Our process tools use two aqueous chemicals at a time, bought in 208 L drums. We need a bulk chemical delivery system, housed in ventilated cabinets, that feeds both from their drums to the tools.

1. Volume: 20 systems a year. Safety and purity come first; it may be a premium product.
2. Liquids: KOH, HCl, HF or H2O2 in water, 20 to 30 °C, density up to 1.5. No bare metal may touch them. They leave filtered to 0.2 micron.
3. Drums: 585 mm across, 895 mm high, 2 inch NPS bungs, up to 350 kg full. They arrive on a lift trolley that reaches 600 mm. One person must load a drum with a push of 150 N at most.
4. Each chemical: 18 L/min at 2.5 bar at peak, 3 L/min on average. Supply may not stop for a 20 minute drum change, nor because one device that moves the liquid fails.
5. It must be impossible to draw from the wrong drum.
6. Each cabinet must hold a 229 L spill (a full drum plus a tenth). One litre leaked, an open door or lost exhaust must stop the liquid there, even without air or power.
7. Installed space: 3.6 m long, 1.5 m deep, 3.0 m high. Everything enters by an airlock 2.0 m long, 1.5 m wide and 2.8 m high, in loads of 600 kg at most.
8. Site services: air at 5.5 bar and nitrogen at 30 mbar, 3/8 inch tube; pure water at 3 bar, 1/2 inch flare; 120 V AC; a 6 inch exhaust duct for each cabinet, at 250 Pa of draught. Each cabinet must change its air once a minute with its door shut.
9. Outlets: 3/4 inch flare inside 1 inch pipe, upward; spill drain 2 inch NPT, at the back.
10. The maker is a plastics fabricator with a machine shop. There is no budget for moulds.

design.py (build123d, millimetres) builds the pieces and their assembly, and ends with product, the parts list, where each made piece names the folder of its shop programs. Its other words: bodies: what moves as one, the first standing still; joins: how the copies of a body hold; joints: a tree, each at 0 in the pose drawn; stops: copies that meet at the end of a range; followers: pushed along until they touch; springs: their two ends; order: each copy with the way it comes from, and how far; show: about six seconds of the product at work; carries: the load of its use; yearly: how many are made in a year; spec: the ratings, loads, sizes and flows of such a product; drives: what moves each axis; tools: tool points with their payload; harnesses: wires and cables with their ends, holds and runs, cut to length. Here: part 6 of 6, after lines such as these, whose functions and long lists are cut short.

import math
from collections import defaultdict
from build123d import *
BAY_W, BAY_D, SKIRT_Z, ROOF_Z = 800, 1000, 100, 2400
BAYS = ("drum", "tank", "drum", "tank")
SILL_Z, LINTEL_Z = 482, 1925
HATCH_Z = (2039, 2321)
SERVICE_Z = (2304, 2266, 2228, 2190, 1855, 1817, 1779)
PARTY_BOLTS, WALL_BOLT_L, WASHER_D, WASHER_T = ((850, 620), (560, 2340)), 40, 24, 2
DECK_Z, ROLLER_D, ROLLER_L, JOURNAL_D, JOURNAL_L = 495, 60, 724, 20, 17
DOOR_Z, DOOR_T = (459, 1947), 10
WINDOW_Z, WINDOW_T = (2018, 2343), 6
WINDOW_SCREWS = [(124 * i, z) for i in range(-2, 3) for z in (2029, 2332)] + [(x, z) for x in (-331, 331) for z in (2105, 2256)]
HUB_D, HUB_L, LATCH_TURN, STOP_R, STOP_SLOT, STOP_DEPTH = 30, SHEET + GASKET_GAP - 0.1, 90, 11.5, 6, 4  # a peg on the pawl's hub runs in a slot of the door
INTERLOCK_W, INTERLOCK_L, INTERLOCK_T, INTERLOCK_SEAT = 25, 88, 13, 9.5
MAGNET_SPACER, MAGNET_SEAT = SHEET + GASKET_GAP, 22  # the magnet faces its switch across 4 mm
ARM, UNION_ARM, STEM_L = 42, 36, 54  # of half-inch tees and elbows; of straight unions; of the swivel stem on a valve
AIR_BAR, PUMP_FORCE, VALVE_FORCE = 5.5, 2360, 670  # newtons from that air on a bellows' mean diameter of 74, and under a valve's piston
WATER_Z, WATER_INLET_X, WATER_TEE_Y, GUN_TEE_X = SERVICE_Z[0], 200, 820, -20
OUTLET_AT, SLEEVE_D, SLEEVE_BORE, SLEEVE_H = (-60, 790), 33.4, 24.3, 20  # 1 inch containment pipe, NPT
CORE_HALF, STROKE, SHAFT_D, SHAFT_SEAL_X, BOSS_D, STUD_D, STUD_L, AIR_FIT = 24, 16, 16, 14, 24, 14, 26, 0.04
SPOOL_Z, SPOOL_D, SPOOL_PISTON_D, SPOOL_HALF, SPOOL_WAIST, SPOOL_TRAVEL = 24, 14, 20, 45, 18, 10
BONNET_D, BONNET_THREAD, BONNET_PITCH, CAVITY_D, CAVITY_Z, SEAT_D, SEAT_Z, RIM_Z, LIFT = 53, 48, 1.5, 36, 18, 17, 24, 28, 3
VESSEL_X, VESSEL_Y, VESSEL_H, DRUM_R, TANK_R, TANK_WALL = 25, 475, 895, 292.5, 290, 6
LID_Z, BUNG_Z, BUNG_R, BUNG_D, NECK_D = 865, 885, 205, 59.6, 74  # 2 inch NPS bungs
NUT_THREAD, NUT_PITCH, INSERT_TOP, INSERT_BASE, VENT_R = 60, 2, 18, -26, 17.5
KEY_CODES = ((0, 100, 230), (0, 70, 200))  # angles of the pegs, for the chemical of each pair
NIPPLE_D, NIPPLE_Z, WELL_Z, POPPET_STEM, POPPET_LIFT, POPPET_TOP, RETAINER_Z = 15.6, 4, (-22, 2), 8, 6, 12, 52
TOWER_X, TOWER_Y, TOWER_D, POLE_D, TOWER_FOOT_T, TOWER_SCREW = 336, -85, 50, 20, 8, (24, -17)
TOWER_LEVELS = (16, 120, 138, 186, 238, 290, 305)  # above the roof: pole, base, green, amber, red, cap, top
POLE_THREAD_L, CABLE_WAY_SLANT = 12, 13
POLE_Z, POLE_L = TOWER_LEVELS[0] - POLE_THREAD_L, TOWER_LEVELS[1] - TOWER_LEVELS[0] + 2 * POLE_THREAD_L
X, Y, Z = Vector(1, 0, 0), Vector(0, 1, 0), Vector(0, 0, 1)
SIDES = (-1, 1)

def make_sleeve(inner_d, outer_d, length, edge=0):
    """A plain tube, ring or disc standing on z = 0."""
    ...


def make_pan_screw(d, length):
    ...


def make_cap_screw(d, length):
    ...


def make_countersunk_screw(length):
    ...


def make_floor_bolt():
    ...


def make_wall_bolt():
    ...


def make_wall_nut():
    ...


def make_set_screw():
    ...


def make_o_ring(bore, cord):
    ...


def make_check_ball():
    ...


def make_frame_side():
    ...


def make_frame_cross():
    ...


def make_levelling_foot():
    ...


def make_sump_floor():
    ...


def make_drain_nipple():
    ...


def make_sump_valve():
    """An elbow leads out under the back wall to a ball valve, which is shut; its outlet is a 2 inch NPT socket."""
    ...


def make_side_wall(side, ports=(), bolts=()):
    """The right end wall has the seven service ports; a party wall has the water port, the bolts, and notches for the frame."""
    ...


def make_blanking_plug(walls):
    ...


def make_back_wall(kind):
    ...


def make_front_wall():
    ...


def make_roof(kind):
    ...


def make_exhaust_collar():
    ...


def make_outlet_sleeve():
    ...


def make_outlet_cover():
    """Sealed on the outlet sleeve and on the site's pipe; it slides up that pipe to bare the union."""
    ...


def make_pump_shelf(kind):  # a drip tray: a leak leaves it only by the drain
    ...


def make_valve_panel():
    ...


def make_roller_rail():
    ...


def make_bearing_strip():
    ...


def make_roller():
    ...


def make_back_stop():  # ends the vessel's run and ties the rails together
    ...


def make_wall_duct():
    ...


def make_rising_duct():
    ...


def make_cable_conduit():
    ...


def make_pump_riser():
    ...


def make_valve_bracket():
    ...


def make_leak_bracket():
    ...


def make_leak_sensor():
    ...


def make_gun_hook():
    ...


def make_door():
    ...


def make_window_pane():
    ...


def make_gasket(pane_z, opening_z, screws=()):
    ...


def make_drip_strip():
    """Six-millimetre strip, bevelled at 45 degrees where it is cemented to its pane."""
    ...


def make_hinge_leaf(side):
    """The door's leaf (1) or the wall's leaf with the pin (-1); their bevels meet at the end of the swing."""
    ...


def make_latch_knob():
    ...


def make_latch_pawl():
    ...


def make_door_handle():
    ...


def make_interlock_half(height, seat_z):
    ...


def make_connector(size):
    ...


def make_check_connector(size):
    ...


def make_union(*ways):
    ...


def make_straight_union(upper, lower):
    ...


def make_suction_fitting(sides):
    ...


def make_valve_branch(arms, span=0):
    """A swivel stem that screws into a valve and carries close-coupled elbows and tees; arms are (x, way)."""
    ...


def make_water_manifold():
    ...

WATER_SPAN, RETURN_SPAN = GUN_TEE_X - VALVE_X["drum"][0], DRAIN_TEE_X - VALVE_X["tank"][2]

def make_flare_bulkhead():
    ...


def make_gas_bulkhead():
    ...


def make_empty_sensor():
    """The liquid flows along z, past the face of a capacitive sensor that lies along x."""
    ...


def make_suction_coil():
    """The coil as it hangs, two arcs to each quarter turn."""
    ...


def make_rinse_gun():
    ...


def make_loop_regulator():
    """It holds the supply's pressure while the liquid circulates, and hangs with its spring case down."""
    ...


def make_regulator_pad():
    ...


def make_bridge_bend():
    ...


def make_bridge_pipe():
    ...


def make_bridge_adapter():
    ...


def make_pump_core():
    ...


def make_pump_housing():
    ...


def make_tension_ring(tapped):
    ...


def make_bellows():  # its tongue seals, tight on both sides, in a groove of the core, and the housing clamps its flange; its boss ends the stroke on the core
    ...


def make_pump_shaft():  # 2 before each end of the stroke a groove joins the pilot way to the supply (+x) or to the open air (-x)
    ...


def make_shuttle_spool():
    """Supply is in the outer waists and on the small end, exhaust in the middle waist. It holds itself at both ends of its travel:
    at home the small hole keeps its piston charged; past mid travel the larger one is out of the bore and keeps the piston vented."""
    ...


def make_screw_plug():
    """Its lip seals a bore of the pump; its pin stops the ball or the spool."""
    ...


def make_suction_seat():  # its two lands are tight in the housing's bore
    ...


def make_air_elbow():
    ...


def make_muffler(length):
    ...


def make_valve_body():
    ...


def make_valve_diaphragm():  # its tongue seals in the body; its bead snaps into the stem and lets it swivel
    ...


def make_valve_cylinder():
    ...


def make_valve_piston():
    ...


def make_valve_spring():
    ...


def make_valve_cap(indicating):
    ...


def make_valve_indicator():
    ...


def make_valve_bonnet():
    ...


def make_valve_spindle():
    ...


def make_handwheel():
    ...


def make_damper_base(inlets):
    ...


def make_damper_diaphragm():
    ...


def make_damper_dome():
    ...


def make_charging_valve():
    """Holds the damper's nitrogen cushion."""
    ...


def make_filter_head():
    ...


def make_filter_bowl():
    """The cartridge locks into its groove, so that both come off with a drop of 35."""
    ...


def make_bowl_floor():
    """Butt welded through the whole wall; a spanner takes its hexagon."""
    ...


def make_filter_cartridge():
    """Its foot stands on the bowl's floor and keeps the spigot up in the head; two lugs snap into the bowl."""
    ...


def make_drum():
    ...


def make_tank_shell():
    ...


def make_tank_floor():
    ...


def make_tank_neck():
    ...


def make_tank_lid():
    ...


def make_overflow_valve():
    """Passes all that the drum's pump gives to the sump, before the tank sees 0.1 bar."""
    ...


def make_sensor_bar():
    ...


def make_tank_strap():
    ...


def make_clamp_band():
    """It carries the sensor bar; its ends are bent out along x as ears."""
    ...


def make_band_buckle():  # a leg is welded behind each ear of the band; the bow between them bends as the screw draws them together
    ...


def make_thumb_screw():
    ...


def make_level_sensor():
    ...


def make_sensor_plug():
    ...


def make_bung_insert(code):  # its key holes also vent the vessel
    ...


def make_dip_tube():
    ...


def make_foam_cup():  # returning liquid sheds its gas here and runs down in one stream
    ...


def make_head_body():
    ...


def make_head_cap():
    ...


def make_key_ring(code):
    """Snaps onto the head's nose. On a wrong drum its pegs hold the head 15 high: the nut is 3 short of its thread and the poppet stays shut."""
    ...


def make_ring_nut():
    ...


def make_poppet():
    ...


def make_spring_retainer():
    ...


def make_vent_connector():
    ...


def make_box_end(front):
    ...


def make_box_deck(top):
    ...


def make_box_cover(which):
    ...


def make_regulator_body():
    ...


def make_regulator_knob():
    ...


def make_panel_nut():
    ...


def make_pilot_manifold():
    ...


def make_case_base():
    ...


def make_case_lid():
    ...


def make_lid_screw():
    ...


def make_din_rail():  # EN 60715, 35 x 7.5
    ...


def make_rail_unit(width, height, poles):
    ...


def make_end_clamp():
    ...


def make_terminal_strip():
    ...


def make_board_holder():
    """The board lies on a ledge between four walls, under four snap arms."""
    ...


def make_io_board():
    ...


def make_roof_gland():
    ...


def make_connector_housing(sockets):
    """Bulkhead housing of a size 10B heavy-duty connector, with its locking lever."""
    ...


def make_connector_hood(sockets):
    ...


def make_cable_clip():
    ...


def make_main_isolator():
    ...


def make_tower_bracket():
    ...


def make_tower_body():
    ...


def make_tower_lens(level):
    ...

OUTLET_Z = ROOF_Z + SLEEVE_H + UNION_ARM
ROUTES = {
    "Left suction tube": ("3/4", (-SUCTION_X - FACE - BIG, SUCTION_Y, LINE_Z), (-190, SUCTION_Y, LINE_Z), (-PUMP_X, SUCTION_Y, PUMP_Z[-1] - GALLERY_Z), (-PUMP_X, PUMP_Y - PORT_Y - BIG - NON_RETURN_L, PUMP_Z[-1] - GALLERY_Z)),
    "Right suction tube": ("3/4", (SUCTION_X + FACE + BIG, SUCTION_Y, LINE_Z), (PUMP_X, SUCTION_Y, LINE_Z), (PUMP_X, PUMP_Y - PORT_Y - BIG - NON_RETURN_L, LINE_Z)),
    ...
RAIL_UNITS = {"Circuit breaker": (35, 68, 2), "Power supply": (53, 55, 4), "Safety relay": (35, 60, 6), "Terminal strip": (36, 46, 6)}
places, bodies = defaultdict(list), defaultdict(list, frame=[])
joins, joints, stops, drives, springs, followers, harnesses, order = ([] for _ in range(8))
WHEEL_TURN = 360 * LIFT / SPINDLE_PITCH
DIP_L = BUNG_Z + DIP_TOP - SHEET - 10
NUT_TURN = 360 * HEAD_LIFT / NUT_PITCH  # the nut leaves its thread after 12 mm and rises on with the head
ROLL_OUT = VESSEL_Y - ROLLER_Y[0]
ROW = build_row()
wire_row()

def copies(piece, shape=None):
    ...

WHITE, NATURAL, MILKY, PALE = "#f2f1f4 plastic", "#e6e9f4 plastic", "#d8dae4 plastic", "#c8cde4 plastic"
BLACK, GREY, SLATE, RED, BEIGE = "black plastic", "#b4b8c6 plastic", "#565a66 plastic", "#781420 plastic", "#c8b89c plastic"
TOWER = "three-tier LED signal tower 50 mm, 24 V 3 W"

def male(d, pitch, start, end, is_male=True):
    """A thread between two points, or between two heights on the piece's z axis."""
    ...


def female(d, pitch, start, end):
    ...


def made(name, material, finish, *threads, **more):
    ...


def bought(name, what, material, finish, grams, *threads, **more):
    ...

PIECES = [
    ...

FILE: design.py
    bought("Tower pole", "signal tower pole 20 x 128", "aluminium 6063-T6", "aluminium", 48, male(POLE_D, 1.5, 0, POLE_THREAD_L), male(POLE_D, 1.5, POLE_L - POLE_THREAD_L, POLE_L)),
    bought("Tower body", TOWER, "PC", BLACK, 90, female(POLE_D, 1.5, TOWER_LEVELS[1], POLE_Z + POLE_L)),
    bought("Green lens", TOWER, "PC", "#14c83c plastic", 35),
    bought("Amber lens", TOWER, "PC", "#dc6e0a plastic", 35),
    bought("Red lens", TOWER, "PC", "#b4141c plastic", 35),
    *[made(name, "PFA", MILKY, flexible=True) for name in ROUTES],
]

DRUM_BAYS = [n for n, kind in enumerate(BAYS, 1) if kind == "drum"]
DIP_MOUTH = Vector(VESSEL_X, VESSEL_Y - BUNG_R, DECK_Z + BUNG_Z + INSERT_BASE - DIP_L)
FILL_MOUTH = Vector(VESSEL_X, VESSEL_Y + BUNG_R, DECK_Z + BUNG_Z + INSERT_BASE - 15)
VESSEL_KG = 400


def each(pattern, value, bays=ROW):
    return {pattern.format(n): value for n in bays}


def stroke(way):
    return {**each("pump {}a", way * STROKE / 2), **each("pump {}a spool", SPOOL_TRAVEL * (way > 0))}


def delivery(number, out):
    ready = {f"suction valve {number}a": WHEEL_TURN}
    return {"of": "aqueous process chemical", "bar": 2.8, "bore": 6, "in": ROW[number].point(DIP_MOUTH), "out": out,
            "open": {**ready, f"outlet valve {number}": LIFT}, "shut": {**ready, f"outlet valve {number}": 0}}


SHOW = [
    {"light": True, "seconds": 0.3},
    {"move": {**each("suction valve {}a", WHEEL_TURN), **each("outlet valve {}", LIFT)}, "seconds": 0.5},
    *[{"move": stroke(way), "seconds": 0.3} for way in (1, -1, 1, -1)],
    {"move": {**stroke(0), **each("outlet valve {}", 0), **each("latch {}a", LATCH_TURN), **each("latch {}b", LATCH_TURN)}, "seconds": 0.5},
    {"move": each("door {}", 100), "seconds": 1.5},
    {"move": each("head {} nut", NUT_TURN, DRUM_BAYS), "seconds": 1},
    {"move": each("drum {}", ROLL_OUT, DRUM_BAYS), "seconds": 1.5},
]

product = {
    "name": "Four-bay bulk chemical delivery unit",
    "yearly": 20,
    "pieces": dict(PIECES),
    "bodies": dict(bodies),
    "joins": joins,
    "joints": joints,
    "stops": stops,
    "drives": drives,
    "springs": springs,
    "followers": followers,
    "tools": [{"on": f"Drum-{i}", "at": ROW[n].point((VESSEL_X, VESSEL_Y, DECK_Z + VESSEL_H / 2)), "payload_kg": VESSEL_KG} for i, n in enumerate(DRUM_BAYS, 1)],
    "carries": [{"on": [f"{piece}-{i}"], "newtons": round(9.81 * VESSEL_KG)} for piece in ("Drum", "Tank floor") for i in range(1, len(DRUM_BAYS) + 1)],
    "harnesses": harnesses,
    "order": order,
    "show": SHOW,
    "spec": {
        "grams": 880000,  # an estimate, dry, with empty drums
        "size": [BAY_W * len(BAYS), None, ROOF_Z + TOWER_LEVELS[-1]],
        "volts": 120,
        "watts": 60 * len(BAYS),
        "bar": 2.8,
        "range_c": [15, 35],
        "meets": ["KOH", "HCl", "HF", "H2O2", "pure water"],
        "wetted": [f"{piece}-1" for piece in ("Dip tube", "Bung insert", "Head body", "Head cap", "Poppet", "Valve body", "Valve diaphragm", "Pump core", "Pump housing", "Bellows", "Suction seat",
                                              "Single damper base", "Twin damper base", "Damper diaphragm", "Filter head", "Filter bowl", "Transfer tube", "Tank shell", "Tank floor")],
        "mates": [["Sump valve-1", "2 NPT"], ["Supply tube-1", "tube 19.05", ROW[2].point(ROUTES["Supply tube"][-1]), [0, 0, 1]], ["Outlet union-1", "flare 3/4 inch"],
                  ["Flare bulkhead-1", "flare 1/2 inch"], ["Gas bulkhead-1", "compression 3/8 inch"], ["Exhaust collar-1", "duct 6 inch"], ["Bung insert-1", "drum bung 2 inch"]],
        "work": [{"drive": "pump 1a", "by": "fluid", "out": "pump 1a", "travel": STROKE, "newtons": 1200, "rated": PUMP_FORCE},  # 69 ml a stroke against 2.8 bar
                 {"drive": "outlet valve 1", "by": "fluid", "out": "outlet valve 1", "travel": LIFT, "newtons": 100, "rated": VALVE_FORCE}],
        "loads": [{"in": f"{piece}-1", "bar": AIR_BAR} for piece in ("Pump housing", "Damper dome", "Filter bowl", "Valve cylinder", "Transfer tube")],  # a pump stalls at its air pressure
        "flows": [
            delivery(1, ROW[2].point(FILL_MOUTH)),
            delivery(2, ROW[2].point((*OUTLET_AT, OUTLET_Z + UNION_ARM - 3))),
        ],
    },
}

if __name__ == "__main__":
    assembly = Compound(children=[
        *copies("Frame side", make_frame_side()),  # Frame side
        *copies("Frame cross", make_frame_cross()),  # Frame cross
        *copies("Levelling foot", make_levelling_foot()),  # Levelling foot
        *copies("Floor bolt", make_floor_bolt()),  # Floor bolt
        *copies("Sump floor", make_sump_floor()),  # Sump floor
        *copies("Drain nipple", make_drain_nipple()),  # Drain nipple
        *copies("Sump valve", make_sump_valve()),  # Sump valve
        *copies("Left end wall", make_side_wall(-1)),  # Left end wall
        *copies("Right end wall", make_side_wall(1, SERVICE_Z)),  # Right end wall
        *copies("Left party wall", make_side_wall(-1, [WATER_Z], PARTY_BOLTS)),  # Left party wall
        *copies("Right party wall", make_side_wall(1, [WATER_Z], PARTY_BOLTS)),  # Right party wall
        *copies("Drum bay back wall", make_back_wall("drum")),  # Drum bay back wall
        *copies("Tank bay back wall", make_back_wall("tank")),  # Tank bay back wall
        *copies("Front wall", make_front_wall()),  # Front wall
        *copies("Drum bay roof", make_roof("drum")),  # Drum bay roof
        *copies("Tank bay roof", make_roof("tank")),  # Tank bay roof
        *copies("Pump shelf", make_pump_shelf("drum")),  # Pump shelf
        *copies("Twin pump shelf", make_pump_shelf("tank")),  # Twin pump shelf
        *copies("Valve panel", make_valve_panel()),  # Valve panel
        *copies("Roller rail", make_roller_rail()),  # Roller rail
        *copies("Bearing strip", make_bearing_strip()),  # Bearing strip
        *copies("Back stop", make_back_stop()),  # Back stop
        *copies("Pump riser", make_pump_riser()),  # Pump riser
        *copies("Leak sensor bracket", make_leak_bracket()),  # Leak sensor bracket
        *copies("Drain valve bracket", make_valve_bracket()),  # Drain valve bracket
        *copies("Wall duct", make_wall_duct()),  # Wall duct
        *copies("Rising duct", make_rising_duct()),  # Rising duct
        *copies("Cable conduit", make_cable_conduit()),  # Cable conduit
        *copies("Gun hook", make_gun_hook()),  # Gun hook
        *copies("Regulator pad", make_regulator_pad()),  # Regulator pad
        *copies("Exhaust collar", make_exhaust_collar()),  # Exhaust collar
        *copies("Outlet sleeve", make_outlet_sleeve()),  # Outlet sleeve
        *copies("Outlet cover", make_outlet_cover()),  # Outlet cover
        *copies("Cover O-ring", make_o_ring(33, 2)),  # Cover O-ring
        *copies("Deck roller", make_roller()),  # Deck roller
        *copies("Wall bolt", make_wall_bolt()),  # Wall bolt
        *copies("Wall nut", make_wall_nut()),  # Wall nut
        *copies("Blanking plug", make_blanking_plug(1)),  # Blanking plug
        *copies("Long blanking plug", make_blanking_plug(2)),  # Long blanking plug
        *copies("Gas bulkhead", make_gas_bulkhead()),  # Gas bulkhead
        *copies("Flare bulkhead", make_flare_bulkhead()),  # Flare bulkhead
        *copies("Leak sensor", make_leak_sensor()),  # Leak sensor
        *copies("Door", make_door()),  # Door
        *copies("Window", make_window_pane()),  # Window
        *copies("Door gasket", make_gasket(DOOR_Z, (SILL_Z, LINTEL_Z))),  # Door gasket
        *copies("Window gasket", make_gasket(WINDOW_Z, HATCH_Z, WINDOW_SCREWS)),  # Window gasket
        *copies("Drip strip", make_drip_strip()),  # Drip strip
        *copies("Pane screw", make_pan_screw(6, 20)),  # Pane screw
        *copies("Hinge wall leaf", make_hinge_leaf(-1)),  # Hinge wall leaf
        *copies("Hinge door leaf", make_hinge_leaf(1)),  # Hinge door leaf
        *copies("Hinge screw", make_countersunk_screw(20)),  # Hinge screw
        *copies("Long hinge screw", make_countersunk_screw(35)),  # Long hinge screw
        *copies("Latch knob", make_latch_knob()),  # Latch knob
        *copies("Latch pawl", make_latch_pawl()),  # Latch pawl
        *copies("Set screw", make_set_screw()),  # Set screw
        *copies("Door handle", make_door_handle()),  # Door handle
        *copies("Door switch", make_interlock_half(INTERLOCK_T, INTERLOCK_SEAT)),  # Door switch
        *copies("Door magnet", make_interlock_half(MAGNET_SPACER + INTERLOCK_T, MAGNET_SEAT)),  # Door magnet
        *copies("Small screw", make_pan_screw(4, 16)),  # Small screw
        *copies("Magnet screw", make_pan_screw(4, 30)),  # Magnet screw
        *copies("Pump core", make_pump_core()),  # Pump core
        *copies("Pump housing", make_pump_housing()),  # Pump housing
        *copies("Tension ring", make_tension_ring(False)),  # Tension ring
        *copies("Tapped tension ring", make_tension_ring(True)),  # Tapped tension ring
        *copies("Tie bolt", make_cap_screw(8, 160)),  # Tie bolt
        *copies("Bellows", make_bellows()),  # Bellows
        *copies("Pump shaft", make_pump_shaft()),  # Pump shaft
        *copies("Shuttle spool", make_shuttle_spool()),  # Shuttle spool
        *copies("Screw plug", make_screw_plug()),  # Screw plug
        *copies("Suction seat", make_suction_seat()),  # Suction seat
        *copies("Check ball", make_check_ball()),  # Check ball
        *copies("Shaft O-ring", make_o_ring(13, 2)),  # Shaft O-ring
        *copies("Spool O-ring", make_o_ring(16, 2)),  # Spool O-ring
        *copies("Gallery O-ring", make_o_ring(16, 2.5)),  # Gallery O-ring
        *copies("Air elbow", make_air_elbow()),  # Air elbow
        *copies("Pump muffler", make_muffler(14)),  # Pump muffler
        *copies("Pump screw", make_cap_screw(8, 30)),  # Pump screw
        *copies("Long pump screw", make_cap_screw(8, 50)),  # Long pump screw
        *copies("Valve body", make_valve_body()),  # Valve body
        *copies("Valve diaphragm", make_valve_diaphragm()),  # Valve diaphragm
        *copies("Valve cylinder", make_valve_cylinder()),  # Valve cylinder
        *copies("Outlet valve cylinder", make_valve_cylinder()),  # Outlet valve cylinder
        *copies("Valve piston", make_valve_piston()),  # Valve piston
        *copies("Valve spring", make_valve_spring()),  # Valve spring
        *copies("Valve cap", make_valve_cap(False)),  # Valve cap
        *copies("Indicator cap", make_valve_cap(True)),  # Indicator cap
        *copies("Valve indicator", make_valve_indicator()),  # Valve indicator
        *copies("Stem O-ring", make_o_ring(13.5, 2)),  # Stem O-ring
        *copies("Piston O-ring", make_o_ring(38, 2.5)),  # Piston O-ring
        *copies("Valve bonnet", make_valve_bonnet()),  # Valve bonnet
        *copies("Valve spindle", make_valve_spindle()),  # Valve spindle
        *copies("Handwheel", make_handwheel()),  # Handwheel
        *copies("Valve screw", make_cap_screw(5, 25)),  # Valve screw
        *copies("Single damper base", make_damper_base([X])),  # Single damper base
        *copies("Twin damper base", make_damper_base([X, Y])),  # Twin damper base
        *copies("Damper diaphragm", make_damper_diaphragm()),  # Damper diaphragm
        *copies("Damper dome", make_damper_dome()),  # Damper dome
        *copies("Charging valve", make_charging_valve()),  # Charging valve
        *copies("Filter head", make_filter_head()),  # Filter head
        *copies("Filter bowl", make_filter_bowl()),  # Filter bowl
        *copies("Bowl floor", make_bowl_floor()),  # Bowl floor
        *copies("Filter cartridge", make_filter_cartridge()),  # Filter cartridge
        *copies("Bowl O-ring", make_o_ring(88, 2.5)),  # Bowl O-ring
        *copies("Filter screw", make_cap_screw(8, 40)),  # Filter screw
        *copies("Large connector", make_connector("3/4")),  # Large connector
        *copies("Small connector", make_connector("1/2")),  # Small connector
        *copies("Gun hose connector", make_connector("3/8")),  # Gun hose connector
        *copies("Suction check valve", make_check_connector("3/4")),  # Suction check valve
        *copies("Water check valve", make_check_connector("1/2")),  # Water check valve
        *copies("Union elbow", make_union(X, -Z)),  # Union elbow
        *copies("Union tee", make_union(X, -X, Z)),  # Union tee
        *copies("Reducing union", make_straight_union("3/4", "1/2")),  # Reducing union
        *copies("Outlet union", make_straight_union("3/4", "3/4")),  # Outlet union
        *copies("Suction elbow", make_suction_fitting([-1])),  # Suction elbow
        *copies("Suction tee", make_suction_fitting(SIDES)),  # Suction tee
        *copies("Swivel elbow", make_valve_branch([(0, X)])),  # Swivel elbow
        *copies("Water branch", make_valve_branch([(0, Z), (WATER_SPAN, -Z)], WATER_SPAN)),  # Water branch
        *copies("Return branch", make_valve_branch([(RETURN_SPAN, X), (RETURN_SPAN, -Z)], RETURN_SPAN)),  # Return branch
        *copies("Water manifold", make_water_manifold()),  # Water manifold
        *copies("Suction coil", make_suction_coil()),  # Suction coil
        *copies("Rinse gun", make_rinse_gun()),  # Rinse gun
        *copies("Back-pressure regulator", make_loop_regulator()),  # Back-pressure regulator
        *copies("Bridge adapter", make_bridge_adapter()),  # Bridge adapter
        *copies("Bridge bend", make_bridge_bend()),  # Bridge bend
        *copies("Bridge pipe", make_bridge_pipe()),  # Bridge pipe
        *copies("Drum", make_drum()),  # Drum
        *copies("Tank shell", make_tank_shell()),  # Tank shell
        *copies("Tank floor", make_tank_floor()),  # Tank floor
        *copies("Tank lid", make_tank_lid()),  # Tank lid
        *copies("Tank neck", make_tank_neck()),  # Tank neck
        *copies("Overflow valve", make_overflow_valve()),  # Overflow valve
        *copies("Tank strap", make_tank_strap()),  # Tank strap
        *copies("Clamp band", make_clamp_band()),  # Clamp band
        *copies("Band buckle", make_band_buckle()),  # Band buckle
        *copies("Thumb screw", make_thumb_screw()),  # Thumb screw
        *copies("Sensor bar", make_sensor_bar()),  # Sensor bar
        *copies("Level sensor", make_level_sensor()),  # Level sensor
        *copies("Sensor plug", make_sensor_plug()),  # Sensor plug
        *copies("Empty sensor", make_empty_sensor()),  # Empty sensor
        *copies("Bung insert", make_bung_insert(KEY_CODES[0])),  # Bung insert
        *copies("Second bung insert", make_bung_insert(KEY_CODES[1])),  # Second bung insert
        *copies("Foam cup", make_foam_cup()),  # Foam cup
        *copies("Dip tube", make_dip_tube()),  # Dip tube
        *copies("Bung O-ring", make_o_ring(56, 2.5)),  # Bung O-ring
        *copies("Head body", make_head_body()),  # Head body
        *copies("Head cap", make_head_cap()),  # Head cap
        *copies("Key ring", make_key_ring(KEY_CODES[0])),  # Key ring
        *copies("Second key ring", make_key_ring(KEY_CODES[1])),  # Second key ring
        *copies("Ring nut", make_ring_nut()),  # Ring nut
        *copies("Poppet", make_poppet()),  # Poppet
        *copies("Poppet spring", make_sleeve(12, 15, RETAINER_Z - POPPET_TOP)),  # Poppet spring
        *copies("Spring retainer", make_spring_retainer()),  # Spring retainer
        *copies("Head O-ring", make_o_ring(42, 2)),  # Head O-ring
        *copies("Nose O-ring", make_o_ring(25, 2)),  # Nose O-ring
        *copies("Vent connector", make_vent_connector()),  # Vent connector
        *copies("Vent relief valve", make_vent_connector()),  # Vent relief valve
        *copies("Pneumatic box front", make_box_end(True)),  # Pneumatic box front
        *copies("Pneumatic box back", make_box_end(False)),  # Pneumatic box back
        *copies("Pneumatic box top", make_box_deck(True)),  # Pneumatic box top
        *copies("Pneumatic box floor", make_box_deck(False)),  # Pneumatic box floor
        *copies("Pneumatic box lower cover", make_box_cover("lower")),  # Pneumatic box lower cover
        *copies("Pneumatic box upper cover", make_box_cover("upper")),  # Pneumatic box upper cover
        *copies("Box screw", make_cap_screw(5, 20)),  # Box screw
        *copies("Long box screw", make_cap_screw(5, 30)),  # Long box screw
        *copies("Regulator body", make_regulator_body()),  # Regulator body
        *copies("Regulator knob", make_regulator_knob()),  # Regulator knob
        *copies("Regulator nut", make_panel_nut()),  # Regulator nut
        *copies("Pilot manifold", make_pilot_manifold()),  # Pilot manifold
        *copies("Pilot silencer", make_muffler(40)),  # Pilot silencer
        *copies("Roof box", make_case_base()),  # Roof box
        *copies("Roof box lid", make_case_lid()),  # Roof box lid
        *copies("Lid screw", make_lid_screw()),  # Lid screw
        *copies("Roof gland", make_roof_gland()),  # Roof gland
        *copies("Mounting rail", make_din_rail()),  # Mounting rail
        *copies("Rail screw", make_pan_screw(4, 12)),  # Rail screw
        *copies("Circuit breaker", make_rail_unit(*RAIL_UNITS["Circuit breaker"])),  # Circuit breaker
        *copies("Power supply", make_rail_unit(*RAIL_UNITS["Power supply"])),  # Power supply
        *copies("Safety relay", make_rail_unit(*RAIL_UNITS["Safety relay"])),  # Safety relay
        *copies("Terminal strip", make_terminal_strip()),  # Terminal strip
        *copies("End clamp", make_end_clamp()),  # End clamp
        *copies("Board holder", make_board_holder()),  # Board holder
        *copies("Interlock board", make_io_board()),  # Interlock board
        *copies("Connector housing", make_connector_housing(False)),  # Connector housing
        *copies("Outlet housing", make_connector_housing(True)),  # Outlet housing
        *copies("Connector hood", make_connector_hood(True)),  # Connector hood
        *copies("Outlet hood", make_connector_hood(False)),  # Outlet hood
        *copies("Connector screw", make_cap_screw(4, 12)),  # Connector screw
        *copies("Main isolator", make_main_isolator()),  # Main isolator
        *copies("Cable clip", make_cable_clip()),  # Cable clip
        *copies("Tower bracket", make_tower_bracket()),  # Tower bracket
        *copies("Tower screw", make_pan_screw(5, 20)),  # Tower screw
        *copies("Tower pole", make_sleeve(POLE_D - 5, POLE_D, POLE_L)),  # Tower pole
        *copies("Tower body", make_tower_body()),  # Tower body
        *copies("Green lens", make_tower_lens(2)),  # Green lens
        *copies("Amber lens", make_tower_lens(3)),  # Amber lens
        *copies("Red lens", make_tower_lens(4)),  # Red lens
        *copies("Left suction tube"),  # Left suction tube
        *copies("Right suction tube"),  # Right suction tube
        *copies("Left delivery tube"),  # Left delivery tube
        *copies("Right delivery tube"),  # Right delivery tube
        *copies("Filter inlet tube"),  # Filter inlet tube
        *copies("Filter outlet tube"),  # Filter outlet tube
        *copies("Transfer tube"),  # Transfer tube
        *copies("Supply tube"),  # Supply tube
        *copies("Fill tube"),  # Fill tube
        *copies("Tank drop tube"),  # Tank drop tube
        *copies("Return feed tube"),  # Return feed tube
        *copies("Return tube"),  # Return tube
        *copies("Regulator outlet tube"),  # Regulator outlet tube
        *copies("Drum bay drain tube"),  # Drum bay drain tube
        *copies("Tank bay drain tube"),  # Tank bay drain tube
        *copies("Waste tube"),  # Waste tube
        *copies("Water inlet tube"),  # Water inlet tube
        *copies("Water feed tube"),  # Water feed tube
        *copies("Water header tube"),  # Water header tube
        *copies("Water link tube"),  # Water link tube
        *copies("Water drop tube"),  # Water drop tube
        *copies("Drum pump flush tube"),  # Drum pump flush tube
        *copies("Left flush tube"),  # Left flush tube
        *copies("Right flush tube"),  # Right flush tube
        *copies("Gun valve tube"),  # Gun valve tube
    ])
